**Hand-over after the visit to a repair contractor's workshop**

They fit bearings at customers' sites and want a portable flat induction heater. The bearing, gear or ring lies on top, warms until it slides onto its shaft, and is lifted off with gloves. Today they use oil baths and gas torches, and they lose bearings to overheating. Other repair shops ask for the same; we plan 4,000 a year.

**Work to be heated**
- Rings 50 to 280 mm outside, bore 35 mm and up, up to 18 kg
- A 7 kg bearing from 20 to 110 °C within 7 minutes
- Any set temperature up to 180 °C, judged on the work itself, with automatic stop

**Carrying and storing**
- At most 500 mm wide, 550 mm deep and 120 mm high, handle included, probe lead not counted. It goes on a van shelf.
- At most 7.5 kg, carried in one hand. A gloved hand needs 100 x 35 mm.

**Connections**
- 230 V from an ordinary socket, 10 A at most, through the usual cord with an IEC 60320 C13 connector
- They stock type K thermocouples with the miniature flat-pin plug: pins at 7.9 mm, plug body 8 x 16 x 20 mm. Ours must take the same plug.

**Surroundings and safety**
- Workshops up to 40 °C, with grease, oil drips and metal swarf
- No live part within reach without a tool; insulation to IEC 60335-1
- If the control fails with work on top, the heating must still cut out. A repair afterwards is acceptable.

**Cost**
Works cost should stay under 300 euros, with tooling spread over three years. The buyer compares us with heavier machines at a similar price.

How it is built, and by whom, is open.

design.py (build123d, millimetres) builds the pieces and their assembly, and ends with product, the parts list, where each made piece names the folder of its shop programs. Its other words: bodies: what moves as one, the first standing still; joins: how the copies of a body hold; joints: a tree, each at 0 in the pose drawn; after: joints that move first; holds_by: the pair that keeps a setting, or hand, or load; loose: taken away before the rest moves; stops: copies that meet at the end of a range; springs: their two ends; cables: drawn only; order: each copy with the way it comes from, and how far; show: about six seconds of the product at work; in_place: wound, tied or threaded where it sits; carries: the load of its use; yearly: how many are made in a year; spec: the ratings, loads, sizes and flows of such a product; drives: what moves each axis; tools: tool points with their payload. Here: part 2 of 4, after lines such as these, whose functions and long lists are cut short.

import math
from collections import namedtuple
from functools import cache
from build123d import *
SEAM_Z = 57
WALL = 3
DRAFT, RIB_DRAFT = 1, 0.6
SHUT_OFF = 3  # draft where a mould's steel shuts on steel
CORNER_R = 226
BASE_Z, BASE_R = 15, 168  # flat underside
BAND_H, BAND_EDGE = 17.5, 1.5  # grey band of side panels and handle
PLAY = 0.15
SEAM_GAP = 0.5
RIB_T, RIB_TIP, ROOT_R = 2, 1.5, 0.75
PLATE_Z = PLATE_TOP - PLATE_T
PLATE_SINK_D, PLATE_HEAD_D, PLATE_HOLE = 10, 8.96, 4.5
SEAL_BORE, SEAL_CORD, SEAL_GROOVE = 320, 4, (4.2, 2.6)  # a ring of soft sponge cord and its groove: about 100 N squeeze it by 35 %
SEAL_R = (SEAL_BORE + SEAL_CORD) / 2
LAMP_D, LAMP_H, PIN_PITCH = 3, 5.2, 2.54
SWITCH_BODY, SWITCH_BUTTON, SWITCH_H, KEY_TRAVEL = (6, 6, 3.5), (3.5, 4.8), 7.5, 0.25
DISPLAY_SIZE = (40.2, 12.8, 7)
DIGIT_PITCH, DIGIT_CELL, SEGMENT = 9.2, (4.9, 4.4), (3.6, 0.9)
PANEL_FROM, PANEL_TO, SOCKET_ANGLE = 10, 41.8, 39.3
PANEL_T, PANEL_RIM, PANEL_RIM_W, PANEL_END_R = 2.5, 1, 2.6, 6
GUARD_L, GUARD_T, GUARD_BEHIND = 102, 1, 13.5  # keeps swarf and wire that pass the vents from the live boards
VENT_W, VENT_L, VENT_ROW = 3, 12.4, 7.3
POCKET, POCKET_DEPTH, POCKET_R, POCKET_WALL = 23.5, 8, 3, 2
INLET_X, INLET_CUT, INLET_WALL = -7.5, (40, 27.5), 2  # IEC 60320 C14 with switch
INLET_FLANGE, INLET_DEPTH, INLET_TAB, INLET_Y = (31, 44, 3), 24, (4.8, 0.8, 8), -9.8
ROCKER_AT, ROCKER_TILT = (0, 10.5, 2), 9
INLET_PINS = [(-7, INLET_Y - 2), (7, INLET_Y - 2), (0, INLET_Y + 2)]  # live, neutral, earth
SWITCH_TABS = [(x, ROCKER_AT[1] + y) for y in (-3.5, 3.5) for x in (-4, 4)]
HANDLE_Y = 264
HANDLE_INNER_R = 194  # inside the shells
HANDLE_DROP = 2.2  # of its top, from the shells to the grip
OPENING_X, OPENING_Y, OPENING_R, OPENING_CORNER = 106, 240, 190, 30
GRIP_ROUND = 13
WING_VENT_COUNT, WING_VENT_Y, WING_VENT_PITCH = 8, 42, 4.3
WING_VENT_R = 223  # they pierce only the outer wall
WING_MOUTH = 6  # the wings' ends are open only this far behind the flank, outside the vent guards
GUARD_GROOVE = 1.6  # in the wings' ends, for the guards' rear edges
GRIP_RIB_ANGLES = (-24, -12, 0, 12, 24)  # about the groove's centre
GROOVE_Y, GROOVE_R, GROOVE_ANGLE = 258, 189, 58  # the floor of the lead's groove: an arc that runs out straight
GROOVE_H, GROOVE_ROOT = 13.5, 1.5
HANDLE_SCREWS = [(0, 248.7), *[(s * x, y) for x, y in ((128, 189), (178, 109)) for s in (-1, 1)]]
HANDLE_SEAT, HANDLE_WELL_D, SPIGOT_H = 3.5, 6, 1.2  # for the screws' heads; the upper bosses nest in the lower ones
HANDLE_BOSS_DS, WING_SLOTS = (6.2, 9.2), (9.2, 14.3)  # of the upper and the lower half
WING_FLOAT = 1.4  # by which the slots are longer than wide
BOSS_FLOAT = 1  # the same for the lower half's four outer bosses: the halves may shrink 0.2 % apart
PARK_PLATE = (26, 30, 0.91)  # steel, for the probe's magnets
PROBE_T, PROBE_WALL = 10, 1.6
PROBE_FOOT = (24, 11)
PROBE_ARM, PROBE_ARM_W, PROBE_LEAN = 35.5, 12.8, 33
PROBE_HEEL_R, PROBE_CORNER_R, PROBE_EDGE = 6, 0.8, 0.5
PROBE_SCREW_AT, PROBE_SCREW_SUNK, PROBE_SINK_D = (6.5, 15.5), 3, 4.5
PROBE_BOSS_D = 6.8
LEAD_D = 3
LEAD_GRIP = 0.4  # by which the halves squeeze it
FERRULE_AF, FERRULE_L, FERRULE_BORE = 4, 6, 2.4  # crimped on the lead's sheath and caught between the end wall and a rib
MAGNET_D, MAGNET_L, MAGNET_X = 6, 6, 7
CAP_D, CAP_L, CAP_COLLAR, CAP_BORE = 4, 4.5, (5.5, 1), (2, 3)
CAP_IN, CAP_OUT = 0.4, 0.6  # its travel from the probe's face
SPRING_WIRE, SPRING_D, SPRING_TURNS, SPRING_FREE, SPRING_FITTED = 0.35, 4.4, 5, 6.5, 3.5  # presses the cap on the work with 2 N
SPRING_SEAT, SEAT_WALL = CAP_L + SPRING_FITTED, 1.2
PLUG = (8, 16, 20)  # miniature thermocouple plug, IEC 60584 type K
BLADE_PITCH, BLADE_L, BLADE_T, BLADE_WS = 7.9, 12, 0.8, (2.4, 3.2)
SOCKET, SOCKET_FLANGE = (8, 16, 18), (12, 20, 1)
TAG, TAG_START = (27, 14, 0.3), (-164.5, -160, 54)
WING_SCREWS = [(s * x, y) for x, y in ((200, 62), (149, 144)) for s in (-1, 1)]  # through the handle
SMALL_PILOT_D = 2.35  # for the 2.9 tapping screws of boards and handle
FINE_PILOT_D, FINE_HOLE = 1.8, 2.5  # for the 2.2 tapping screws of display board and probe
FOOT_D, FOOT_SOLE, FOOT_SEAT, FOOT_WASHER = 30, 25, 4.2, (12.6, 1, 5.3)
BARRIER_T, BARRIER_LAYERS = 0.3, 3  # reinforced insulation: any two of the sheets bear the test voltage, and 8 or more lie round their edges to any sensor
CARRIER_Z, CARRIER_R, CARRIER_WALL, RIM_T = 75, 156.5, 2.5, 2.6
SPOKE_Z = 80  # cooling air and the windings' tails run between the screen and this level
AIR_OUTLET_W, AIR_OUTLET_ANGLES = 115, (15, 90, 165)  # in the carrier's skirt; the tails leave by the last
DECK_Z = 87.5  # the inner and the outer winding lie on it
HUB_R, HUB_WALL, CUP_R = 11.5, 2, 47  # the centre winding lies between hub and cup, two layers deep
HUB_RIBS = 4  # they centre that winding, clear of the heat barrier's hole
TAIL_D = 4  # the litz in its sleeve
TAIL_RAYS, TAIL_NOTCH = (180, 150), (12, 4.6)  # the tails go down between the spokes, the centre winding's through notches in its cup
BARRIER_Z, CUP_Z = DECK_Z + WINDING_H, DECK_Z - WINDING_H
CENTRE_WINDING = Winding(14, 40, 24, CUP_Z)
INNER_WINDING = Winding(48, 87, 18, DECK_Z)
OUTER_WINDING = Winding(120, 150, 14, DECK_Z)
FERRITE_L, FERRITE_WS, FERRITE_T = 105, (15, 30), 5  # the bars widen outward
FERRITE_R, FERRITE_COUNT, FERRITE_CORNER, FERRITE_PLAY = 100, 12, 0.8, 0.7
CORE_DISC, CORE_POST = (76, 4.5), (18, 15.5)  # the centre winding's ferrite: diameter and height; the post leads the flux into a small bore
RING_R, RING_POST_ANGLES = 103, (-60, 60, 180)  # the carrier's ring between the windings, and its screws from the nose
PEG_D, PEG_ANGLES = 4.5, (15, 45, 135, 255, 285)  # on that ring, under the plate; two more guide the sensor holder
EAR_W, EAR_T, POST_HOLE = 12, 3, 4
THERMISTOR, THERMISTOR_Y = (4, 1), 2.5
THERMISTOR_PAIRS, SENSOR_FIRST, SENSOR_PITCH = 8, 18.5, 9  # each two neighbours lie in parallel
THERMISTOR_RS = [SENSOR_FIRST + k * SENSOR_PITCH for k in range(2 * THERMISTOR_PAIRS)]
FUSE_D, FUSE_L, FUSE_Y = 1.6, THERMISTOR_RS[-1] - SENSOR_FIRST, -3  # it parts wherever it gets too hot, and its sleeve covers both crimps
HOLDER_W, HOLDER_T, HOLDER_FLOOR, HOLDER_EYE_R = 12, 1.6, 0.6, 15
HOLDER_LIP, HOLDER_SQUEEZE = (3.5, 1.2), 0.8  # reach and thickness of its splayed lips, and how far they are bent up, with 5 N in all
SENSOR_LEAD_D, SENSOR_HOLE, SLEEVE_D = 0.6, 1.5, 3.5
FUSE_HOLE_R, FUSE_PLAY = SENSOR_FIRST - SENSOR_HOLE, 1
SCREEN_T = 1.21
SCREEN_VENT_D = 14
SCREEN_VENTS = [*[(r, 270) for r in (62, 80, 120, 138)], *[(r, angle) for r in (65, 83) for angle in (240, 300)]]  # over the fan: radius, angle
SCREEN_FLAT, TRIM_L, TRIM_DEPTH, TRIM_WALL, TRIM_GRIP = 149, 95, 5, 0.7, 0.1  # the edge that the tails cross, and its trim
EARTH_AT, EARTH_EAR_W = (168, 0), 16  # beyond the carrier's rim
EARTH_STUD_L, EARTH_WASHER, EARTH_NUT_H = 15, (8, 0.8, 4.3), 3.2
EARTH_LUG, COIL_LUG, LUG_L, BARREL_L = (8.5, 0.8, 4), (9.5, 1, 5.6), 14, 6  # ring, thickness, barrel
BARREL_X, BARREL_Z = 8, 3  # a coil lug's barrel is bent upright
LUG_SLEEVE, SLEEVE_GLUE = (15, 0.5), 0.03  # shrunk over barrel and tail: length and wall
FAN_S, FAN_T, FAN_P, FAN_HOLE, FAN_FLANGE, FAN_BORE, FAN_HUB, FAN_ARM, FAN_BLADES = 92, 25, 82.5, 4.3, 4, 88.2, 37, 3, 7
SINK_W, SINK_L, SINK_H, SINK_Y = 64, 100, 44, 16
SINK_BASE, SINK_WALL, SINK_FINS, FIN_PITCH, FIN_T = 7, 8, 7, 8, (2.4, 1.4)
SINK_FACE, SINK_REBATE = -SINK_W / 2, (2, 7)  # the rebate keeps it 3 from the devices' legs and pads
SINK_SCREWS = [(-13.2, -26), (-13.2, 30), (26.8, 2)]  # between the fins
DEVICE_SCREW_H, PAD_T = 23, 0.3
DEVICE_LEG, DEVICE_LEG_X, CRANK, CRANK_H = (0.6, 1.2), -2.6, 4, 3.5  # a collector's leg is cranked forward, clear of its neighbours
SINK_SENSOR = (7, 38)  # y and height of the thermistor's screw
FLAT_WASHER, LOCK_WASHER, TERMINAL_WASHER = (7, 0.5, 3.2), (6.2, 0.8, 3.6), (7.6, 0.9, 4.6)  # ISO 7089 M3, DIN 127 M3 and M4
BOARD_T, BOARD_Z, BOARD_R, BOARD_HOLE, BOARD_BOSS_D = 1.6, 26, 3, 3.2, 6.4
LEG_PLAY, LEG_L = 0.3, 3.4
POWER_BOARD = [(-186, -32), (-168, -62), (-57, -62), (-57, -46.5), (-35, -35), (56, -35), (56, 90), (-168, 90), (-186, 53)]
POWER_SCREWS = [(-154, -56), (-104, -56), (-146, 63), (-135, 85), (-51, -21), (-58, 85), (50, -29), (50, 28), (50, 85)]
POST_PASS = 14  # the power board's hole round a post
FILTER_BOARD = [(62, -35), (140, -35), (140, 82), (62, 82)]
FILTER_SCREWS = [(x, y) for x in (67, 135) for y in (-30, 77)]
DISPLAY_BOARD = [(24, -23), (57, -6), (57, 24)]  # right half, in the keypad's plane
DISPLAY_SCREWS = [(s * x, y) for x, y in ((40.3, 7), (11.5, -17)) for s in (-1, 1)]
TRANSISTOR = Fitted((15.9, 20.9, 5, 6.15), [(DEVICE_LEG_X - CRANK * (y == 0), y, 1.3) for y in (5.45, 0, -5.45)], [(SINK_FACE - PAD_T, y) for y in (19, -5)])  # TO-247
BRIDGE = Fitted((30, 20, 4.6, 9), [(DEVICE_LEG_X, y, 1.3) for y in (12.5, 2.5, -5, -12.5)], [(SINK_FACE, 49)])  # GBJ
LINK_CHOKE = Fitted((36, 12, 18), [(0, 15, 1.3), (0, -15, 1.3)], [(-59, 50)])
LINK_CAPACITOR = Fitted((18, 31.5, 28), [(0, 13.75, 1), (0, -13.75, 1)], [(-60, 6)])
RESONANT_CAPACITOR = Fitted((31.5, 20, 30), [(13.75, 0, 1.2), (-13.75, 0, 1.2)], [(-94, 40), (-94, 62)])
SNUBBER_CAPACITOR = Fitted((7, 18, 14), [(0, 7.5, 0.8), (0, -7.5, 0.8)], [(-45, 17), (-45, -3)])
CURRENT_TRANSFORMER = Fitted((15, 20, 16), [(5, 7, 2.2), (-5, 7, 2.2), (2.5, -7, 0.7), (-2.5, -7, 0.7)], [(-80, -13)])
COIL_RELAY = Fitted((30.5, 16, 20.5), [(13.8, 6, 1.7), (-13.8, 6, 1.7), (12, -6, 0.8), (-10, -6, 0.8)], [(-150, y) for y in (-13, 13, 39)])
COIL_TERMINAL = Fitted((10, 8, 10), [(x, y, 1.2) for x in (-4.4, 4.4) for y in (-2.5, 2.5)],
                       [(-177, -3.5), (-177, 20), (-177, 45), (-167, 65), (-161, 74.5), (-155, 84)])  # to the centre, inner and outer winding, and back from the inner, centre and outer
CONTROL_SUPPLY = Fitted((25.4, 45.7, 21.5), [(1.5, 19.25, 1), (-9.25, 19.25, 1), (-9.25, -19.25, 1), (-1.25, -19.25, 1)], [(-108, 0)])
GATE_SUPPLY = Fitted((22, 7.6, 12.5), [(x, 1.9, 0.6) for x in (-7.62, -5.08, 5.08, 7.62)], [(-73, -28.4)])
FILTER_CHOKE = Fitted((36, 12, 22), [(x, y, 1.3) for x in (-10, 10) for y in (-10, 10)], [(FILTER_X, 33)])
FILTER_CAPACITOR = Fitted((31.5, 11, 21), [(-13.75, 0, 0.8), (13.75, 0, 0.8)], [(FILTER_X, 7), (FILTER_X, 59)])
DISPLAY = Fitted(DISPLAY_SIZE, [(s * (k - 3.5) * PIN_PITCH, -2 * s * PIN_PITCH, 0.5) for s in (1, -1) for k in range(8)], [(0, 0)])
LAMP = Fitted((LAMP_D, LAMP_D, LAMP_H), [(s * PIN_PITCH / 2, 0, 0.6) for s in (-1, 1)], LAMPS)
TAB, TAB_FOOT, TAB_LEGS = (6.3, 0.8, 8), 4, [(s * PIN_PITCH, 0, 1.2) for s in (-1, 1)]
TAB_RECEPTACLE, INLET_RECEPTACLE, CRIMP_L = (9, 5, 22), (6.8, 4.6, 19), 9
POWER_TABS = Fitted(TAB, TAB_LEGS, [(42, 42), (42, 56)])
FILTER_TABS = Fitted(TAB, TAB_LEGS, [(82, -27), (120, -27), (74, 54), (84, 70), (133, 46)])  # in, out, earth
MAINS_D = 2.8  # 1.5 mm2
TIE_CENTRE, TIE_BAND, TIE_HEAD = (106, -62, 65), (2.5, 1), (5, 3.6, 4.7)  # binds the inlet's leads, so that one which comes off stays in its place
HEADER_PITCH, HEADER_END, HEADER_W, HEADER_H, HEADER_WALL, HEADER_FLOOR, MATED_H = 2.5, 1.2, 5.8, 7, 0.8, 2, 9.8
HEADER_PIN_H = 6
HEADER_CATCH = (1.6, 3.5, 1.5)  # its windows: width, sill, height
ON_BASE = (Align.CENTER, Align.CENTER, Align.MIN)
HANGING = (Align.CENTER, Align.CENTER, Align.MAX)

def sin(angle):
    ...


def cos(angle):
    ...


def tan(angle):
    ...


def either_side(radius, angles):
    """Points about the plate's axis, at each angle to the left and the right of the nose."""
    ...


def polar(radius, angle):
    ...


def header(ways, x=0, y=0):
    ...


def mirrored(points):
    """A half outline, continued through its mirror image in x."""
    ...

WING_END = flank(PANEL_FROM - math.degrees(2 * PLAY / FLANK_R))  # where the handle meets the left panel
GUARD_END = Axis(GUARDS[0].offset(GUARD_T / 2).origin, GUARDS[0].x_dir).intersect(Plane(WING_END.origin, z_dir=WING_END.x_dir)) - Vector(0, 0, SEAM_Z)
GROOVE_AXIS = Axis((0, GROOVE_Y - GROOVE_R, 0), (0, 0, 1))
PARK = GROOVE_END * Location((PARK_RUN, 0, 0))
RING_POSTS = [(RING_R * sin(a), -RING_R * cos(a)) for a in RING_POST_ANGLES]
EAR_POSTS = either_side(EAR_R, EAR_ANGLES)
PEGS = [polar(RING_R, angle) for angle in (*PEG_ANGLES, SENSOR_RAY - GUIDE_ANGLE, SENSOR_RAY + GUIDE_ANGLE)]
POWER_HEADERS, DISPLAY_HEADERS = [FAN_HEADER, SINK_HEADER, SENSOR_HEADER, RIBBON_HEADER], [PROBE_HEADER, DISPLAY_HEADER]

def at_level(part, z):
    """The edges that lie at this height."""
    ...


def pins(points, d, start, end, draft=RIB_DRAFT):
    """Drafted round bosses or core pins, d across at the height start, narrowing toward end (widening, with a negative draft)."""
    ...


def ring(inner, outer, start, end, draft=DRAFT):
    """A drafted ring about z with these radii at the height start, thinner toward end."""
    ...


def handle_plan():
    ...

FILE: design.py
@cache
def handle_groove(inset=0):
    """The groove for the probe's lead, made deeper by inset and higher by three times as much."""
    with BuildSketch(Plane.YZ) as profile:
        floor, top = GROOVE_Y - inset, GROOVE_H + 3 * inset
        Polygon((floor, -1), (floor + 40, -1), (floor + 40, top), (floor + (-1 if inset else 1) * top * tan(DRAFT), top), align=None)
        if not inset:
            fillet(profile.vertices().sort_by_distance((floor, top))[0], GROOVE_ROOT)
    with BuildPart() as groove:
        revolve(profile.sketch.face().rotate(GROOVE_AXIS, -GROOVE_ANGLE), GROOVE_AXIS, 2 * GROOVE_ANGLE)
        for s in (-1, 1):
            extrude(profile.sketch.face().rotate(GROOVE_AXIS, s * GROOVE_ANGLE), 150, (-s * cos(GROOVE_ANGLE), -sin(GROOVE_ANGLE), 0))
    return groove.part


@cache
def handle_form(inset=0):
    """The solid of a handle half, made smaller by inset."""
    top = BAND_H - PLAY - inset
    with BuildPart() as form:
        with BuildSketch():
            add(handle_plan())
            if inset:
                offset(amount=-inset)
        extrude(amount=BAND_H + 1)
        draft(form.faces().filter_by(Plane.XY, reverse=True), Plane.XY, DRAFT)
        with BuildSketch(Plane.XZ):
            with BuildLine():
                crown = TangentArc((CORNER_R - WALL, top), (HANDLE_Y + 1, top - HANDLE_DROP), tangent=(1, 0))
                Polyline(crown @ 1, (HANDLE_Y + 1, -1), (0, -1), (0, top), crown @ 0)
            make_face()
        revolve(axis=Axis.Z, mode=Mode.INTERSECT)
        centre = Vector(0, OPENING_Y - OPENING_R)
        round_opening = lambda p: p.Z > top - HANDLE_DROP and abs(p.X) < OPENING_X + inset + 1 and math.hypot(p.X, p.Y - centre.Y) < OPENING_R + inset + 1
        fillet([e for e in form.edges() if all(round_opening(e @ t) for t in (0, 0.5, 1))], GRIP_ROUND - inset)
        add(handle_groove(inset), mode=Mode.SUBTRACT)
        if not inset:  # the round runs from the grip through both notches
            fillet(form.edges().sort_by_distance((0, HANDLE_Y, BAND_H))[0], BAND_EDGE)
    return form.part


@cache
def handle_hollow():
    """The room in a handle half. The wall at each wing's end carries the vent guard on; the air reaches the wing's vents by a mouth outside the guard."""
    with BuildPart() as hollow:
        add(handle_form(WALL))
        fillet([hollow.edges().sort_by_distance((x, y, BAND_H))[0] for x, y in [(0, GROOVE_Y), *either_side(HANDLE_INNER_R, [120])]], ROOT_R)
        with BuildPart():
            with BuildSketch():
                with Locations(Location(WING_END.offset(-PANEL_T).origin - Vector(0, 0, SEAM_Z), PANEL_FROM)):
                    Rectangle(WING_MOUTH - PANEL_T, 3 * WALL, align=(Align.MIN, Align.CENTER))
            extrude(amount=BAND_H - PLAY - WALL, taper=SHUT_OFF)
            mirror(about=Plane.YZ)
    return hollow.part


def guard_grooves(grow=0):
    """The handle slides down over the vent guards' edges, so that no straight way is left between them."""
    with BuildPart() as grooves:
        with BuildSketch():
            with Locations(Location(GUARD_END, PANEL_FROM)):
                Rectangle(GUARD_T + WING_FLOAT + 2 * (2 * PLAY + grow), 2 * (GUARD_GROOVE + grow))
        extrude(amount=BAND_H, taper=-DRAFT)
        mirror(about=Plane.YZ)
    return grooves.part


def boss_pins(d, start, end, draft=-DRAFT):
    """Bosses or core pins at the handle's screws. The middle one is round and locates the halves; the others are longer along their line to it."""
    middle, *outer = map(Vector, HANDLE_SCREWS)
    with BuildPart() as bosses:
        with BuildSketch(Plane.XY.offset(start)):
            with Locations(middle):
                Circle(d / 2)
            with Locations(*[Plane(at, at - middle) for at in outer]):
                SlotOverall(d + BOSS_FLOAT, d)
        extrude(amount=end - start, taper=draft)
    return bosses.part


def handle_half(slot_w, bosses):
    """A hollow half with vents, slots for the housing's posts, screw bosses and the seat of the parking plate."""
    with BuildPart() as half:
        add(handle_form())
        add(handle_hollow(), mode=Mode.SUBTRACT)
        with BuildPart(mode=Mode.SUBTRACT):  # the panels' rows of vents run on round the corners
            with BuildSketch(Plane.YZ.offset(CORNER_R)):
                with Locations(*[(WING_VENT_Y + k * WING_VENT_PITCH, VENT_ROW) for k in range(WING_VENT_COUNT)]):
                    SlotOverall(VENT_L, VENT_W, rotation=90)
            extrude(amount=-5 * WALL, taper=RIB_DRAFT)
            mirror(about=Plane.YZ)
            Cylinder(WING_VENT_R, 2 * BAND_H, mode=Mode.SUBTRACT)
        add(guard_grooves(), mode=Mode.SUBTRACT)
        with BuildPart():
            add(bosses)
            with BuildSketch(Plane.XY.offset(SEAM_GAP)):  # ribs across the grip
                with Locations(*[Location(GROOVE_AXIS.position, angle) * Location((0, GROOVE_R)) for angle in GRIP_RIB_ANGLES]):
                    Rectangle(RIB_TIP, 3 * GRIP_ROUND, align=(Align.CENTER, Align.MAX))
            extrude(amount=BAND_H, taper=-RIB_DRAFT)
            with BuildPart(mode=Mode.INTERSECT):
                add(handle_form(WALL / 2))
                Box(2 * HANDLE_Y, 2 * HANDLE_Y, WALL, align=HANGING)
        with BuildSketch(Plane.XY.offset(BAND_H)):
            with Locations(*WING_SCREWS):
                SlotOverall(slot_w + WING_FLOAT, slot_w)
        extrude(amount=-WALL - 1, mode=Mode.SUBTRACT)
        with BuildSketch(Plane(PARK).offset(-PARK_PLATE[1] / 2 - PLAY)):
            Rectangle(PARK_PLATE[0] + 3 * PLAY, PARK_PLATE[2] + PLAY, align=(Align.CENTER, Align.MIN))
        extrude(amount=BAND_H, taper=-RIB_DRAFT, mode=Mode.SUBTRACT)
    return half.part


@cache
def make_upper_handle():
    with BuildPart() as handle:
        add(handle_half(WING_SLOTS[0], pins(HANDLE_SCREWS, HANDLE_BOSS_DS[0], -SPIGOT_H, BAND_H, -DRAFT)))
        add(pins(HANDLE_SCREWS, SMALL_PILOT_D, -SPIGOT_H, BAND_H - HANDLE_DROP - WALL), mode=Mode.SUBTRACT)
    return handle.part


@cache
def make_lower_handle():
    with BuildPart() as handle:
        add(handle_half(WING_SLOTS[1], boss_pins(HANDLE_BOSS_DS[1], 0, BAND_H)))
        add(boss_pins(HANDLE_WELL_D, HANDLE_SEAT, BAND_H), mode=Mode.SUBTRACT)
        add(boss_pins(HANDLE_BOSS_DS[0] + PLAY, SPIGOT_H, 0), mode=Mode.SUBTRACT)
        add(boss_pins(BOARD_HOLE, 0, HANDLE_SEAT, draft=0), mode=Mode.SUBTRACT)
        mirror(about=Plane.XY, mode=Mode.REPLACE)
    return handle.part


@cache
def make_parking_plate():
    with BuildPart() as plate:
        with BuildSketch():
            RectangleRounded(*PARK_PLATE[:2], 1)
        extrude(amount=PARK_PLATE[2])
    return plate.part


# ---------------------------------------------------------------- probe

PROBE_WAY = Vector(cos(PROBE_LEAN), sin(PROBE_LEAN))
PROBE_HEEL = Vector(-PROBE_FOOT[0] / 2, PROBE_FOOT[1])
PROBE_ACROSS = Vector(sin(PROBE_LEAN), -cos(PROBE_LEAN)) * PROBE_ARM_W
PROBE_EXIT = PROBE_HEEL + PROBE_WAY * PROBE_ARM + PROBE_ACROSS / 2
FERRULE_SEAT = PROBE_EXIT - PROBE_WAY * PROBE_WALL
LEAD_RIB = FERRULE_SEAT - PROBE_WAY * (FERRULE_L + 2 * PLAY + SEAT_WALL / 2)
SHEATH_END = LEAD_RIB - PROBE_WAY * SEAT_WALL


@cache
def probe_outline():
    half = PROBE_FOOT[0] / 2
    chin = PROBE_EXIT + PROBE_ACROSS / 2
    with BuildSketch() as outline:
        Polygon((-half, 0), (half, 0), (half, chin.Y - (chin.X - half) * tan(PROBE_LEAN)), chin, chin - PROBE_ACROSS, PROBE_HEEL, align=None)
        fillet(outline.vertices().sort_by_distance(PROBE_HEEL)[1:], PROBE_CORNER_R)
        fillet(outline.vertices().sort_by_distance(PROBE_HEEL)[0], PROBE_HEEL_R)
    return outline.sketch


@cache
def probe_half():
    with BuildPart() as half:
        extrude(probe_outline(), PROBE_T / 2, taper=DRAFT)
        fillet(half.edges().group_by(Axis.Z)[-1], PROBE_EDGE)
        with BuildSketch() as room:  # room for the wires
            add(probe_outline())
            offset(amount=-PROBE_WALL)
            split(bisect_by=Plane.XZ.offset(-SPRING_SEAT - SEAT_WALL), keep=Keep.BOTTOM)
            fillet(room.vertices().group_by(Axis.Y)[0], PROBE_CORNER_R)
        extrude(amount=PROBE_T / 2 - PROBE_WALL, taper=DRAFT, mode=Mode.SUBTRACT)
        add(pins([PROBE_SCREW_AT], PROBE_BOSS_D, 0, PROBE_T / 2 - PROBE_WALL, -DRAFT))
        fillet(at_level(half, PROBE_T / 2 - PROBE_WALL), PROBE_EDGE)
        with BuildSketch():  # the rib behind the lead's ferrule
            with Locations(LEAD_RIB):
                Rectangle(SEAT_WALL, PROBE_ARM_W - PROBE_WALL, rotation=PROBE_LEAN)
        extrude(amount=PROBE_T / 2 - PROBE_WALL, taper=-RIB_DRAFT)
        with BuildSketch(Plane.XY.offset((FERRULE_AF + PLAY) / 2)):  # two rails under its flat keep the lead from twisting
            with Locations(Location((FERRULE_SEAT + LEAD_RIB) / 2, PROBE_LEAN)), GridLocations(0, FERRULE_AF / 2, 1, 2):
                Rectangle(FERRULE_L + PROBE_WALL, SEAT_WALL)
        extrude(amount=PROBE_WALL, taper=-RIB_DRAFT)
        # seats of the magnets, the contact cap, its spring and the lead
        with Locations(Plane.ZX):
            with Locations((0, -MAGNET_X), (0, MAGNET_X)):
                Cylinder(MAGNET_D / 2 + 0.05, MAGNET_L, align=ON_BASE, mode=Mode.SUBTRACT)
            Cylinder(CAP_D / 2 + PLAY, CAP_L, align=ON_BASE, mode=Mode.SUBTRACT)
            with Locations((0, 0, SPRING_SEAT)):
                Cylinder(SPRING_D / 2 + PLAY, SPRING_FITTED, align=HANGING, mode=Mode.SUBTRACT)
                Cylinder(FINE_HOLE / 2, 3 * SEAT_WALL, mode=Mode.SUBTRACT)
        with BuildSketch():
            with Locations((0, CAP_L + CAP_IN)):
                Rectangle(CAP_COLLAR[0] + 4 * PLAY, CAP_IN + CAP_COLLAR[1] + CAP_OUT, align=(Align.CENTER, Align.MAX))
        extrude(amount=CAP_COLLAR[0] / 2 + 2 * PLAY, taper=RIB_DRAFT, mode=Mode.SUBTRACT)
        with Locations(*[Plane(at, z_dir=PROBE_WAY) for at in (PROBE_EXIT, LEAD_RIB)]):
            Cylinder((LEAD_D - LEAD_GRIP) / 2, 3 * PROBE_WALL, mode=Mode.SUBTRACT)
    return half.part


@cache
def make_probe_body():
    with BuildPart() as body:
        add(probe_half())
        add(pins([PROBE_SCREW_AT], FINE_PILOT_D, 0, PROBE_T / 2), mode=Mode.SUBTRACT)
    return body.part


@cache
def make_probe_cover():
    with BuildPart() as cover:
        add(probe_half())
        with Locations((*PROBE_SCREW_AT, PROBE_T / 2)):
            CounterBoreHole(FINE_HOLE / 2, PROBE_SINK_D / 2, PROBE_SCREW_SUNK)
        mirror(about=Plane.XY, mode=Mode.REPLACE)
    return cover.part


@cache
def make_contact_cap():
    """The thermocouple's junction is brazed into its bore."""
    with BuildPart() as cap:
        Cylinder(CAP_D / 2, CAP_L, align=ON_BASE)
        with Locations((0, 0, CAP_L)):
            Cylinder(CAP_COLLAR[0] / 2, CAP_COLLAR[1], align=HANGING)
            Hole(CAP_BORE[0] / 2, CAP_BORE[1])
    return cap.part


def make_probe_spring():
    height = SPRING_FITTED - SPRING_WIRE
    with BuildPart() as spring:
        with BuildLine():
            coil = Helix(height / SPRING_TURNS, height, (SPRING_D - SPRING_WIRE) / 2, (0, 0, SPRING_WIRE / 2))
        with BuildSketch(Plane(coil @ 0, z_dir=coil % 0)):
            Circle(SPRING_WIRE / 2)
        sweep(is_frenet=True)
    return spring.part


# ---------------------------------------------------------------- coil unit

SPOKE_ANGLES = [(k + 0.5) * 360 / FERRITE_COUNT for k in range(FERRITE_COUNT)]
HOLDER_FOOT = BARRIER_Z + BARRIER_LAYERS * BARRIER_T - PLATE_Z - HOLDER_SQUEEZE


@cache
def bar_outline(grow=0):
    with BuildSketch() as outline:
        side = [(-FERRITE_L / 2, FERRITE_WS[0] / 2), (FERRITE_L / 2, FERRITE_WS[1] / 2)]
        Polygon(*[(x, -y) for x, y in side], *side[::-1], align=None)
        if grow:
            offset(amount=grow, kind=Kind.INTERSECTION)
        fillet(outline.vertices(), FERRITE_CORNER)
    return outline.sketch


@cache
def make_coil_carrier():
    under_deck = DECK_Z - CARRIER_WALL
    with BuildPart() as carrier:
        # the skirt stands on the screen and leads the cooling air from the fan to the outlets at the rear
        add(ring(CARRIER_R - RIB_T, CARRIER_R, SPOKE_Z, CARRIER_Z))
        with BuildSketch(Plane.XY.offset(SPOKE_Z)):
            with Locations(*[Location(polar(CARRIER_R, angle), angle) for angle in AIR_OUTLET_ANGLES]):
                Rectangle(AIR_OUTLET_W / 3, AIR_OUTLET_W)
        extrude(amount=CARRIER_Z - SPOKE_Z, taper=-DRAFT, mode=Mode.SUBTRACT)
        # a channel for each ferrite bar, open below
        with BuildSketch(Plane.XY.offset(SPOKE_Z)):
            with PolarLocations(FERRITE_R, FERRITE_COUNT, SPOKE_ANGLES[0]):
                add(bar_outline(CARRIER_WALL))
        extrude(amount=DECK_Z - SPOKE_Z, taper=DRAFT)
        # the centre winding's cup; the hub takes the core's post
        add(ring(HUB_R - HUB_WALL, CUP_R, SPOKE_Z, CUP_Z))
        add(ring(HUB_R - HUB_WALL, HUB_R, SPOKE_Z, PLATE_Z))
        add(ring(CUP_R - CARRIER_WALL, CUP_R, SPOKE_Z, BARRIER_Z))
        fillet([at_level(carrier, CUP_Z).sort_by_distance((0, r, CUP_Z))[0] for r in (HUB_R, CUP_R - CARRIER_WALL)], 0.5)
        with BuildSketch(Plane.XY.offset(CUP_Z)):
            with PolarLocations(CENTRE_WINDING.inner - 2 * PLAY, HUB_RIBS, 180 / HUB_RIBS):
                Rectangle(CENTRE_WINDING.inner - HUB_R + HUB_WALL / 2, RIB_T, align=(Align.MAX, Align.CENTER))
        extrude(amount=BARRIER_Z - CUP_Z, taper=DRAFT)
        with BuildSketch(Plane.XY.offset(SPOKE_Z)):
            with Locations(*[Location(polar(CUP_R - CARRIER_WALL, angle), angle) for angle in TAIL_RAYS]):
                SlotOverall(*TAIL_NOTCH)
        extrude(amount=PLATE_Z - SPOKE_Z, taper=-DRAFT, mode=Mode.SUBTRACT)
        # ring and rim carry the heat barrier; hub, pegs and the three screw wells carry the plate, far from its seal
        add(ring(RING_R - RIM_T / 2, RING_R + RIM_T / 2, SPOKE_Z, BARRIER_Z))
        add(ring(CARRIER_R - RIM_T, CARRIER_R, SPOKE_Z, BARRIER_Z))
        add(pins(PEGS, PEG_D, SPOKE_Z, PLATE_Z, DRAFT))
        with BuildSketch(Plane.XY.offset(CARRIER_Z)):
            for x, y in EAR_POSTS:
                SlotCenterPoint((0.9 * x, 0.9 * y), (x, y), EAR_W)
            Circle(CARRIER_R - 1, mode=Mode.SUBTRACT)
        extrude(amount=EAR_T)
        for end in (CARRIER_Z, PLATE_Z):
            add(pins(RING_POSTS, EAR_W, SPOKE_Z, end, DRAFT))
        add(pins(RING_POSTS, EAR_W - 2 * RIB_T, PLATE_Z, CARRIER_Z + EAR_T, DRAFT), mode=Mode.SUBTRACT)
        with Locations(*[(x, y, CARRIER_Z + EAR_T) for x, y in RING_POSTS + EAR_POSTS]):
            Hole(POST_HOLE / 2, EAR_T)
        with BuildPart(mode=Mode.SUBTRACT) as pockets:
            with BuildSketch(Plane.XY.offset(SPOKE_Z)):
                with PolarLocations(FERRITE_R, FERRITE_COUNT, SPOKE_ANGLES[0]):
                    add(bar_outline(FERRITE_PLAY))
            extrude(amount=under_deck - SPOKE_Z, taper=DRAFT)
            fillet(at_level(pockets, under_deck), 0.5)
    return carrier.part


def litz_room(winding):
    with BuildPart() as coil:
        with BuildSketch():
            Circle(winding.outer)
            Circle(winding.inner, mode=Mode.SUBTRACT)
        extrude(amount=BARRIER_Z - winding.z)
    return coil.part


def make_centre_winding():
    return litz_room(CENTRE_WINDING)


def make_inner_winding():
    return litz_room(INNER_WINDING)


def make_outer_winding():
    return litz_room(OUTER_WINDING)


@cache
def make_ferrite_bar():
    with BuildPart() as bar:
        extrude(bar_outline(), FERRITE_T, (0, 0, -1))
    return bar.part


def make_ferrite_core():
    with BuildPart() as core:
        Cylinder(CORE_DISC[0] / 2, CORE_DISC[1], align=HANGING)
        Cylinder(CORE_POST[0] / 2, CORE_POST[1], align=ON_BASE)
        fillet(at_level(core, 0).sort_by(SortBy.LENGTH)[0], 0.4)
        chamfer([core.edges().sort_by(Axis.Z)[k] for k in (0, -1)], 0.5)
    return core.part


@cache
def make_heat_barrier():
    with BuildPart() as barrier:
        with BuildSketch():
            Circle(CARRIER_R)
            Circle(HUB_R, mode=Mode.SUBTRACT)
            for points, d in ((RING_POSTS, EAR_W), (PEGS, PEG_D)):
                with Locations(*points):
                    Circle(d / 2 + 0.5, mode=Mode.SUBTRACT)
        extrude(amount=BARRIER_T)
    return barrier.part


def make_screen():
    with BuildPart() as screen:
        with BuildSketch():
            Circle(CARRIER_R)
            with Locations(Location(polar(SCREEN_FLAT, AIR_OUTLET_ANGLES[-1]), AIR_OUTLET_ANGLES[-1])):
                Rectangle(EAR_W, AIR_OUTLET_W, align=(Align.MIN, Align.CENTER), mode=Mode.SUBTRACT)
            for (x, y), width in [*[(at, EAR_W) for at in EAR_POSTS], (EARTH_AT, EARTH_EAR_W)]:
                SlotCenterPoint((0.9 * x, 0.9 * y), (x, y), width)
            with Locations(*RING_POSTS, *EAR_POSTS):
                Circle(POST_HOLE / 2, mode=Mode.SUBTRACT)
            with Locations(EARTH_AT):
                Circle(2, mode=Mode.SUBTRACT)  # self-clinching stud M4
            with Locations(*[polar(*vent) for vent in SCREEN_VENTS]):
                Circle(SCREEN_VENT_D / 2, mode=Mode.SUBTRACT)
        extrude(amount=SCREEN_T)
    return screen.part


def make_sensor_holder():
    """It runs along x from its eye on the hub. Its lips, drawn unbent, stand on the heat barrier and press the sensors against the plate, which is z = 0."""
    reach, thick = HOLDER_LIP
    with BuildPart() as holder:
        with BuildSketch():
            Circle(HOLDER_EYE_R)
            Rectangle(CARRIER_R, HOLDER_W, align=(Align.MIN, Align.CENTER))
            Circle(HUB_R, mode=Mode.SUBTRACT)
        extrude(amount=-HOLDER_T)
        with BuildSketch(Plane.YZ.offset(SENSOR_FIRST)):
            with Locations((HOLDER_W / 2, 0)):
                Polygon((0, 0), (0, -thick), (reach, HOLDER_FOOT), (reach, HOLDER_FOOT + thick), align=None)
            mirror(about=Plane.YZ)
            with Locations((FUSE_Y, 0)):  # keel under the fuse's groove
                Rectangle(FUSE_D + 2 * HOLDER_FLOOR, FUSE_D + HOLDER_FLOOR, align=(Align.CENTER, Align.MAX))
        extrude(amount=CARRIER_R - SENSOR_FIRST)
        with Locations(*[(r, THERMISTOR_Y) for r in THERMISTOR_RS]):
            CounterBoreHole(SENSOR_HOLE / 2, THERMISTOR[0] / 2, THERMISTOR[1])
        with BuildSketch():  # the fuse's groove narrows to a slit for each lead; the one ahead of the keel goes through
            SlotCenterPoint(((FUSE_HOLE_R + CARRIER_R) / 2, FUSE_Y), (CARRIER_R, FUSE_Y), SENSOR_LEAD_D)
            with Locations((SENSOR_FIRST + FUSE_L / 2, FUSE_Y)):
                Rectangle(FUSE_L + FUSE_PLAY, FUSE_D)
        extrude(amount=-FUSE_D, mode=Mode.SUBTRACT)
    return holder.part


# ---------------------------------------------------------------- electronics

@cache
def sink_section():
    with BuildSketch() as profile:
        Rectangle(SINK_W, SINK_BASE, align=(Align.CENTER, Align.MIN))
        with Locations((SINK_FACE, 0)):  # the wall that carries the power devices
            Rectangle(SINK_WALL, SINK_H, align=(Align.MIN, Align.MIN))
            Rectangle(*SINK_REBATE, align=(Align.MIN, Align.MIN), mode=Mode.SUBTRACT)
        with Locations(*[(SINK_W / 2 - FIN_T[0] / 2 - k * FIN_PITCH, 0) for k in range(SINK_FINS)]):
            Polygon(*mirrored([(FIN_T[0] / 2, SINK_BASE), (FIN_T[1] / 2, SINK_H)]), align=None)
    return profile.sketch


SINK_TAPS = [*[(y, DEVICE_SCREW_H) for _, y in TRANSISTOR.places + BRIDGE.places], SINK_SENSOR]


def make_heat_sink():
    with BuildPart() as sink:
        with BuildSketch(Plane.XZ.offset(-SINK_Y)):
            add(sink_section())
        extrude(amount=SINK_L / 2, both=True)
        with Locations(*[(x, y, SINK_BASE) for x, y in SINK_SCREWS]):
            Hole(1.5, SINK_BASE)  # M3
        with Locations(*[Location((SINK_FACE, y, z), (0, -90, 0)) for y, z in SINK_TAPS]):
            Hole(1.5, SINK_WALL)  # M3
    return sink.part


def bare_board(corners, screws, parts, posts=(), hole=BOARD_HOLE):
    with BuildPart() as board:
        with BuildSketch() as outline:
            Polygon(*corners, align=None)
            fillet(outline.vertices(), BOARD_R)
            legs = [((x + dx, y + dy), d + LEG_PLAY) for part in parts for x, y in part.places for dx, dy, d in part.legs]
            for at, d in [*[(at, hole) for at in screws], *[(at, POST_PASS) for at in posts], *legs]:
                with Locations(at):
                    Circle(d / 2, mode=Mode.SUBTRACT)
        extrude(amount=BOARD_T)
    return board.part


def make_power_board():
    parts = [POWER_TABS, BRIDGE, LINK_CHOKE, LINK_CAPACITOR, TRANSISTOR, SNUBBER_CAPACITOR, RESONANT_CAPACITOR, CURRENT_TRANSFORMER, COIL_RELAY, COIL_TERMINAL, CONTROL_SUPPLY, GATE_SUPPLY]
    return bare_board(POWER_BOARD, POWER_SCREWS + SINK_SCREWS, parts + [header(*h) for h in POWER_HEADERS], RING_POSTS[:1])


def make_filter_board():
    return bare_board(FILTER_BOARD, FILTER_SCREWS, [FILTER_TABS, FILTER_CHOKE, FILTER_CAPACITOR])


def make_display_board():
    return bare_board(mirrored(DISPLAY_BOARD), DISPLAY_SCREWS, [DISPLAY, LAMP, *[header(*h) for h in DISPLAY_HEADERS]], hole=FINE_HOLE)

# ---------------------------------------------------------------- bought parts

@cache
def make_pan_screw(d, length, pointed=True, head=None):
    """Cross-recessed pan head screw: ISO 7045, or a tapping screw."""
    head_d, head_h = head or (1.9 * d, 0.83 * d)
    tip = (0.1 * d, 0.8 * d) if pointed else (0.38 * d, 0.12 * d)
    with BuildPart() as screw:
        with BuildSketch(Plane.XZ):
            with BuildLine():
                Polyline((0.33 * head_d, head_h), (0, head_h), (0, -length), (tip[0], -length), (d / 2, tip[1] - length), (d / 2, 0), (head_d / 2, 0), (head_d / 2, 0.5 * head_h))
                TangentArc((head_d / 2, 0.5 * head_h), (0.33 * head_d, head_h), tangent=(0, 1))
            make_face()
        revolve(axis=Axis.Z)
        with BuildSketch(Plane.XY.offset(head_h)):
            Rectangle(0.9 * d, 0.22 * d)
            Rectangle(0.22 * d, 0.9 * d)
        extrude(amount=-0.6 * head_h, mode=Mode.SUBTRACT)
    return screw.part


@cache
def make_plate_screw():  # ISO 10642 M4 x 12
    with BuildPart() as screw:
        Cylinder(2, 12, align=HANGING)
        Cone(2, PLATE_HEAD_D / 2, PLATE_HEAD_D / 2 - 2, align=HANGING)
        with BuildSketch():
            RegularPolygon(1.25, 6, major_radius=False)
        extrude(amount=-1.8, mode=Mode.SUBTRACT)
    return screw.part


@cache
def make_round(d, length, bore=0):
    """A plain round part or bush that hangs from z = 0: insert, washer, magnet, sensor."""
    with BuildPart() as part:
        Cylinder(d / 2, length, align=HANGING)
        if bore:
            Hole(bore / 2)
    return part.part


@cache
def make_flat_washer():
    with BuildPart() as washer:
        Cylinder(FLAT_WASHER[0] / 2, FLAT_WASHER[1], align=ON_BASE)
        Hole(FLAT_WASHER[2] / 2)
    return washer.part


@cache
def make_spring_washer(d, thick, bore):
    """Pressed flat on z = 0."""
    with BuildPart() as washer:
        Cylinder(d / 2, thick, align=ON_BASE)
        Hole(bore / 2)
        with Locations(Location((d / 2, 0, thick / 2), (30, 0, 0))):
            Box(d / 2, 0.3, 4 * thick, mode=Mode.SUBTRACT)
    return washer.part


def make_earth_stud():  # self-clinching, M4; its head, flush in the screen, is left off
    with BuildPart() as stud:
        Cylinder(2, EARTH_STUD_L, align=ON_BASE)
    return stud.part


@cache
def make_earth_nut():  # ISO 4032 M4
    with BuildPart() as nut:
        with BuildSketch():
            RegularPolygon(3.5, 6, major_radius=False)
            Circle(2, mode=Mode.SUBTRACT)
        extrude(amount=EARTH_NUT_H)
    return nut.part


def make_plate_seal():
    with BuildPart() as seal:
        Torus(SEAL_R, SEAL_CORD / 2)
    return seal.part


@cache
def make_foot():
    with BuildPart() as foot:
        Cone(FOOT_SOLE / 2, FOOT_D / 2, BASE_Z, align=HANGING)
        fillet(foot.edges().group_by(Axis.Z)[0], 1.5)
        Hole(FOOT_WASHER[2] / 2)
        with Locations((0, 0, -FOOT_SEAT)):
            Cylinder(5.5, BASE_Z, align=HANGING, mode=Mode.SUBTRACT)
            Cylinder(FOOT_WASHER[0] / 2, FOOT_WASHER[1], align=ON_BASE, mode=Mode.SUBTRACT)  # the washer, moulded in
    return foot.part


@cache
def make_foot_washer():
    with BuildPart() as washer:
        with Locations((0, 0, -FOOT_SEAT)):
            Cylinder(FOOT_WASHER[0] / 2, FOOT_WASHER[1], align=ON_BASE)
            Hole(FOOT_WASHER[2] / 2)
    return washer.part


def make_edge_trim():
    """A U section along y. The sheet comes from -x, and its edge lies at the origin."""
    with BuildPart() as trim:
        with BuildSketch(Plane.XZ):
            with Locations((TRIM_WALL, 0)):
                RectangleRounded(TRIM_DEPTH + TRIM_WALL, SCREEN_T + 2 * TRIM_WALL, 0.6, align=(Align.MAX, Align.CENTER))
            Rectangle(TRIM_DEPTH, SCREEN_T - 2 * TRIM_GRIP, align=(Align.MAX, Align.CENTER), mode=Mode.SUBTRACT)
        extrude(amount=TRIM_L / 2, both=True)
    return trim.part


@cache
def make_thermal_fuse():
    """A fusible cord in its sleeve, along x."""
    with BuildPart() as fuse:
        with BuildSketch(Plane.YZ):
            Circle(FUSE_D / 2)
        extrude(amount=FUSE_L)
    return fuse.part


@cache
def make_lug(ring_d, thick, barrel_d, hole=4.3, potted=False):
    """Crimp ring terminal, or one with a thermistor potted in its barrel; the wire leaves along +x."""
    with BuildPart() as lug:
        with BuildSketch():
            Circle(ring_d / 2)
            Rectangle(LUG_L - 5, 0.7 * barrel_d, align=(Align.MIN, Align.CENTER))
            Circle(hole / 2, mode=Mode.SUBTRACT)
        extrude(amount=thick)
        with BuildSketch(Plane.YZ.offset(LUG_L)):
            with Locations((0, barrel_d / 2 + 0.1)):
                Circle(barrel_d / 2)
                if not potted:
                    Circle(barrel_d / 2 - thick, mode=Mode.SUBTRACT)
        extrude(amount=-BARREL_L)
    return lug.part


@cache
def make_coil_lug(hole=4.3):
    """Crimp ring terminal, bent so that the wire leaves upward."""
    ring_d, thick, barrel_d = COIL_LUG
    back = BARREL_X + barrel_d / 2 + 0.1
    with BuildPart() as lug:
        with BuildSketch():
            Circle(ring_d / 2)
            Rectangle(back, 0.7 * barrel_d, align=(Align.MIN, Align.CENTER))
            Circle(hole / 2, mode=Mode.SUBTRACT)
        extrude(amount=thick)
        with Locations((back, 0)):
            Box(thick, 0.7 * barrel_d, BARREL_Z + 1, align=(Align.MAX, Align.CENTER, Align.MIN))
        fillet(lug.edges().sort_by_distance((back, 0, 0))[0], 1.5 * thick)
        fillet(lug.edges().sort_by_distance((back - thick, 0, thick))[0], 0.5 * thick)
        with BuildSketch(Plane((BARREL_X, 0, BARREL_Z))):
            Circle(barrel_d / 2)
            Circle(barrel_d / 2 - thick, mode=Mode.SUBTRACT)
        extrude(amount=BARREL_L)
    return lug.part


@cache
def make_lug_sleeve():
    """As shrunk. The barrel's end is z = 0."""
    length, wall = LUG_SLEEVE
    barrel_r, low = COIL_LUG[2] / 2 + SLEEVE_GLUE, 1 - BARREL_L
    inside = [(barrel_r, low), (barrel_r, 0), (TAIL_D / 2, TAIL_D / 2), (TAIL_D / 2, low + length)]
    with BuildPart() as sleeve:
        with BuildSketch(Plane.XZ):
            Polygon(*[(r + wall, z) for r, z in inside], *inside[::-1], align=None)
        revolve(axis=Axis.Z)
    return sleeve.part


def legs_of(part, top=0):
    """The round legs of a part on a board, from this height down through the board."""
    with BuildPart() as legs:
        for x, y, d in part.legs:
            with Locations((x, y, top)):
                Cylinder(d / 2, top + LEG_L, align=HANGING)
    return legs.part


def make_coil_terminal(part):
    length, width, height = part.size
    with BuildPart() as terminal:
        Box(length, width, height, align=ON_BASE)
        Box(length - 2.4, width, height - 4, align=ON_BASE, mode=Mode.SUBTRACT)
        Hole(2)  # M4
        with Locations(*[leg[:2] for leg in part.legs]):
            Box(0.9, 0.9, LEG_L, align=HANGING)
    return terminal.part


def make_power_device(part):
    """An upright package (width, height, thickness, hole below its top). Its back lies on x = 0 and the board on z = 0."""
    width, height, thick, hole = part.size
    with BuildPart() as device:
        with Locations((-thick / 2, 0, DEVICE_SCREW_H + hole)):
            Box(thick, width, height, align=HANGING)
        for x, y, _ in part.legs:
            with Locations((DEVICE_LEG_X, y, CRANK_H)):
                Box(*DEVICE_LEG, DEVICE_SCREW_H / 2, align=ON_BASE)
            with Locations(((DEVICE_LEG_X + x) / 2, y, CRANK_H)):
                Box(DEVICE_LEG_X - x + DEVICE_LEG[0], DEVICE_LEG[1], DEVICE_LEG[0])
            with Locations((x, y, CRANK_H)):
                Box(*DEVICE_LEG, CRANK_H + LEG_L, align=HANGING)
        with Locations(Location((0, 0, DEVICE_SCREW_H), (0, 90, 0))):
            Hole(1.75)
    return device.part


def make_boxed_part(part):
    """A film capacitor, relay, transformer or supply module on its legs."""
    with BuildPart() as case:
        Box(*part.size, align=ON_BASE)
        fillet(case.edges().filter_by(Axis.Z), 1)
        add(legs_of(part))
    return case.part


def make_choke(part):
    """A wound toroid that lies on the board."""
    outer, bore, height = part.size
    with BuildPart() as choke:
        Cylinder(outer / 2, height, align=ON_BASE)
        Hole(bore / 2)
        fillet(choke.edges().filter_by(GeomType.CIRCLE), 4)
        add(legs_of(part, height / 2))
    return choke.part


def make_board_tab(part):
    width, thick, length = part.size
    with BuildPart() as tab:
        Box(width, thick, TAB_FOOT + length, align=ON_BASE)
        chamfer(tab.edges().filter_by(Axis.Y).group_by(Axis.Z)[-1], 1)
        Box(width + 1.5, thick, TAB_FOOT, align=ON_BASE)
        with Locations(*[leg[:2] for leg in part.legs]):
            Box(1, thick, LEG_L, align=HANGING)
    return tab.part


@cache
def make_receptacle(size, tab):
    """An insulated crimp receptacle, pushed onto a flat tab. Its mouth is z = 0."""
    width, thick, length = size
    with BuildPart() as receptacle:
        with BuildSketch():
            RectangleRounded(width, thick, 1)
        extrude(amount=length - CRIMP_L)
        Cylinder(thick / 2 - 0.1, length, align=ON_BASE)
        Box(*tab, align=ON_BASE, mode=Mode.SUBTRACT)
        with Locations((0, 0, length)):
            Hole(MAINS_D / 2, 3)
    return receptacle.part


@cache
def make_header(ways):
    part = header(ways)
    catch_w, sill, catch_h = HEADER_CATCH
    with BuildPart() as shroud:
        Box(*part.size, align=ON_BASE)
        with Locations((0, 0, HEADER_FLOOR)):
            Box(part.size[0] - 2 * HEADER_WALL, HEADER_W - 2 * HEADER_WALL, HEADER_H, align=ON_BASE, mode=Mode.SUBTRACT)
        with Locations((0, 0, sill)):
            Box(catch_w, HEADER_W, catch_h, align=ON_BASE, mode=Mode.SUBTRACT)
        add(legs_of(part, HEADER_PIN_H))
    return shroud.part


@cache
def make_wire_plug(ways):
    """The crimp housing, as it sits in its header."""
    part = header(ways)
    catch_w, sill, catch_h = HEADER_CATCH
    side = HEADER_W / 2 - HEADER_WALL - 0.05
    with BuildPart() as plug:
        with Locations((0, 0, MATED_H)):
            Box(part.size[0] - 2 * HEADER_WALL - 0.1, 2 * side, MATED_H - HEADER_FLOOR, align=HANGING)
            Box(part.size[0], 2 * side, 1, align=HANGING)
        with BuildSketch(Plane.YZ):  # barbs
            Polygon((side, sill + 0.1), (side + 0.45, sill + catch_h - 0.05), (side, sill + catch_h - 0.05), align=None)
            mirror(about=Plane.YZ)
        extrude(amount=catch_w / 2 - 0.1, both=True)
        with Locations(*[leg[:2] for leg in part.legs]):
            Hole(part.legs[0][2] / 2)
            with Locations((0, 0, MATED_H)):
                Box(1.9, 2.4, MATED_H - HEADER_PIN_H, align=HANGING, mode=Mode.SUBTRACT)
    return plug.part


@cache
def make_thermal_pad():
    with BuildPart() as pad:
        with Locations((-PAD_T / 2, 0, DEVICE_SCREW_H + 9)):
            Box(PAD_T, 22, 27, align=HANGING)
        with Locations(Location((0, 0, DEVICE_SCREW_H), (0, 90, 0))):
            Hole(1.6)
    return pad.part


def make_fan_frame():
    with BuildPart() as frame:
        with BuildSketch(Plane.XY, Plane.XY.offset(FAN_T - FAN_FLANGE)):
            RectangleRounded(FAN_S, FAN_S, 4)
        extrude(amount=FAN_FLANGE)
        Cylinder(FAN_S / 2 - 0.2, FAN_T, align=ON_BASE)
        Hole(FAN_BORE / 2)
        with BuildSketch():  # the motor's base on four struts
            Circle(FAN_HUB / 2)
            Rectangle(FAN_BORE + 1, 4.2)
            Rectangle(4.2, FAN_BORE + 1)
        extrude(amount=FAN_ARM)
        with GridLocations(FAN_P, FAN_P, 2, 2):
            Hole(FAN_HOLE / 2)
    return frame.part


def make_fan_rotor():
    low, high = FAN_ARM + 0.4, FAN_T - 0.5
    tall, tip = high - low - 0.8, FAN_BORE / 2 - 1.2
    with BuildPart() as blade:
        for r, lean in ((FAN_HUB / 2 - 0.6, 48), (tip + 2, 28)):
            half = tall / sin(lean) / 2 * 0.94
            with BuildSketch(Plane((r, 0, (low + high) / 2), (0, cos(lean), sin(lean)), (1, 0, 0))):
                with BuildLine():
                    ThreePointArc((-half, 0), (0, half * 0.14 + 1.1), (half, 0))
                    ThreePointArc((half, 0), (0, half * 0.14), (-half, 0))
                make_face()
        loft()
        with Locations((0, 0, low)):
            Cylinder(tip, high - low, align=ON_BASE, mode=Mode.INTERSECT)
    with BuildPart() as rotor:
        with Locations((0, 0, low)):
            Cylinder(FAN_HUB / 2, high - low, align=ON_BASE)
        fillet(rotor.edges().group_by(Axis.Z)[-1], 1.5)
        with PolarLocations(0, FAN_BLADES):
            add(blade.part)
    return rotor.part


def make_mains_inlet():
    """IEC 60320 C14 inlet with a two-pole switch at +y. The flange's back is z = 0."""
    length, width = INLET_CUT
    with BuildPart() as inlet:
        with BuildSketch():
            RectangleRounded(*INLET_FLANGE[:2], 2)
        extrude(amount=INLET_FLANGE[2])
        with BuildSketch():
            RectangleRounded(width - 0.4, length - 0.4, 2.3)
        extrude(amount=-INLET_DEPTH)
        with BuildSketch(Plane.XY.offset(INLET_FLANGE[2])):
            with Locations((0, INLET_Y)):
                Polygon(*mirrored([(12.3, -8.3), (12.3, 3.3), (7.3, 8.3)]), align=None)
        extrude(amount=-16.5, mode=Mode.SUBTRACT)
        with Locations(*[(x, y, -14) for x, y in INLET_PINS]):
            Box(2, 4, 15.5, align=ON_BASE)
        with Locations(*[(x, y, -INLET_DEPTH) for x, y in INLET_PINS + SWITCH_TABS]):
            Box(*INLET_TAB, rotation=(0, 0, 90), align=HANGING)
        with Locations((0, ROCKER_AT[1], INLET_FLANGE[2])):
            Box(19.2, 13, 18, mode=Mode.SUBTRACT)  # the rocker's well
        with BuildSketch(Plane.XZ):  # snaps that spring out behind the panel
            Polygon((width / 2 - 0.5, -INLET_WALL - 7), (width / 2 + 1, -INLET_WALL - 0.1), (width / 2 - 0.5, -INLET_WALL - 0.1), align=None)
            mirror(about=Plane.YZ)
        extrude(amount=4, both=True)
    return inlet.part


def make_mains_rocker():
    with BuildPart() as rocker:
        with BuildSketch(Plane.XZ):
            Polygon((-8.8, 3.2), (-8.2, -3), (8.2, -3), (8.8, 3.2), (0, 1.8), align=None)
        extrude(amount=6.3, both=True)
    return rocker.part


def make_probe_socket():
    """Miniature thermocouple socket for a panel. The flange's back is z = 0."""
    with BuildPart() as socket:
        Box(*SOCKET, align=HANGING)
        Box(*SOCKET_FLANGE, align=ON_BASE)
        with BuildSketch(Plane.YZ):  # snaps
            Polygon((SOCKET[1] / 2, -POCKET_WALL - 6), (SOCKET[1] / 2 + 0.7, -POCKET_WALL - 0.1), (SOCKET[1] / 2, -POCKET_WALL - 0.1), align=None)
            mirror(about=Plane.YZ)
        extrude(amount=2, both=True)
        for s, width in zip((-1, 1), BLADE_WS):
            with Locations((0, s * BLADE_PITCH / 2, SOCKET_FLANGE[2])):
                Box(BLADE_T + 0.1, width + 0.2, BLADE_L + 1, align=HANGING, mode=Mode.SUBTRACT)
    return socket.part


def make_probe_plug():
    with BuildPart() as plug:
        Box(*PLUG, align=ON_BASE)
        with BuildSketch(Plane.YZ):  # finger hollows
            with Locations(*[(s * (PLUG[1] / 2 + 11), 0.6 * PLUG[2]) for s in (-1, 1)]):
                Circle(12)
        extrude(amount=PLUG[0], both=True, mode=Mode.SUBTRACT)
        chamfer(plug.edges().group_by(Axis.Z)[-1], 0.7)
        with Locations((0, 0, PLUG[2])):
            Hole(LEAD_D / 2 + 0.5, 2)
        for s, width in zip((-1, 1), BLADE_WS):
            with Locations((0, s * BLADE_PITCH / 2)):
                Box(BLADE_T, width, BLADE_L, align=HANGING)
    return plug.part


def make_lead_ferrule():
    """As crimped to a hexagon on the lead, which runs along z."""
    with BuildPart() as ferrule:
        with BuildSketch():
            RegularPolygon(FERRULE_AF / 2, 6, major_radius=False)
            Circle(FERRULE_BORE / 2, mode=Mode.SUBTRACT)
        extrude(amount=-FERRULE_L)
    return ferrule.part


def make_lead_tag():
    """A flag label, wrapped round the lead, which runs along z."""
    with BuildPart() as tag:
        with BuildSketch():
            Circle(LEAD_D / 2 + TAG[2])
            Rectangle(TAG[1], TAG[2], align=(Align.MIN, Align.CENTER))
            Circle(LEAD_D / 2, mode=Mode.SUBTRACT)
        extrude(amount=TAG[0])
    return tag.part


TIED = [polar(MAINS_D / 2 / cos(30), angle) for angle in (210, 330, 90)]  # live, neutral, earth


def make_cable_tie():
    """Drawn tight round three leads, which run along z."""
    width, thick = TIE_BAND
    with BuildPart() as tie:
        for grow, mode in ((thick, Mode.ADD), (0, Mode.SUBTRACT)):
            with BuildSketch():
                Polygon(*TIED, align=None)
                offset(amount=MAINS_D / 2 + grow)
            extrude(amount=width / 2, both=True, mode=mode)
        with Locations((0, TIED[0][1] - (MAINS_D + TIE_HEAD[1]) / 2)):
            Box(*TIE_HEAD)
    return tie.part


def make_display():
    with BuildPart() as display:
        Box(*DISPLAY_SIZE, align=ON_BASE)
        add(legs_of(DISPLAY))
        with BuildSketch(Plane.XY.offset(DISPLAY_SIZE[2])):  # four digits of seven segments, and the degree mark before the last
            with GridLocations(DIGIT_PITCH, 0, 4, 1):
                with GridLocations(0, DIGIT_CELL[1], 1, 3):
                    Rectangle(*SEGMENT)
                with GridLocations(*DIGIT_CELL, 2, 2):
                    Rectangle(*SEGMENT, rotation=90)
            with Locations((DIGIT_PITCH, DIGIT_CELL[1])):
                Circle(SEGMENT[1] / 2)
        extrude(amount=-0.1, mode=Mode.SUBTRACT)
    return display.part


@cache
def make_lamp():
    with BuildPart() as lamp:
        Cylinder(LAMP_D / 2, LAMP_H, align=ON_BASE)
        fillet(lamp.edges().sort_by(Axis.Z)[-1], 1.4)
        Cylinder(1.9, 1, align=ON_BASE)
        with GridLocations(PIN_PITCH, 0, 2, 1):
            Box(0.5, 0.5, 4, align=HANGING)
    return lamp.part


@cache
def make_key_switch():
    with BuildPart() as switch:
        Box(*SWITCH_BODY, align=ON_BASE)
        with GridLocations(0, 4.5, 1, 2):
            Box(9, 0.7, 0.3, align=ON_BASE)
        with Locations((0, 0, SWITCH_BODY[2])):
            Hole(SWITCH_BUTTON[0] / 2 + 0.1, 1.3)
    return switch.part


@cache
def make_key_button():
    with BuildPart() as button:
        with Locations((0, 0, SWITCH_H)):
            Cylinder(SWITCH_BUTTON[0] / 2, SWITCH_BUTTON[1], align=HANGING)
        chamfer(button.edges().sort_by(Axis.Z)[-1], 0.15)
    return button.part


# ---------------------------------------------------------------- places

FLIP = Rotation(180, 0, 0)
ON_SEAM = Location((0, 0, SEAM_Z))
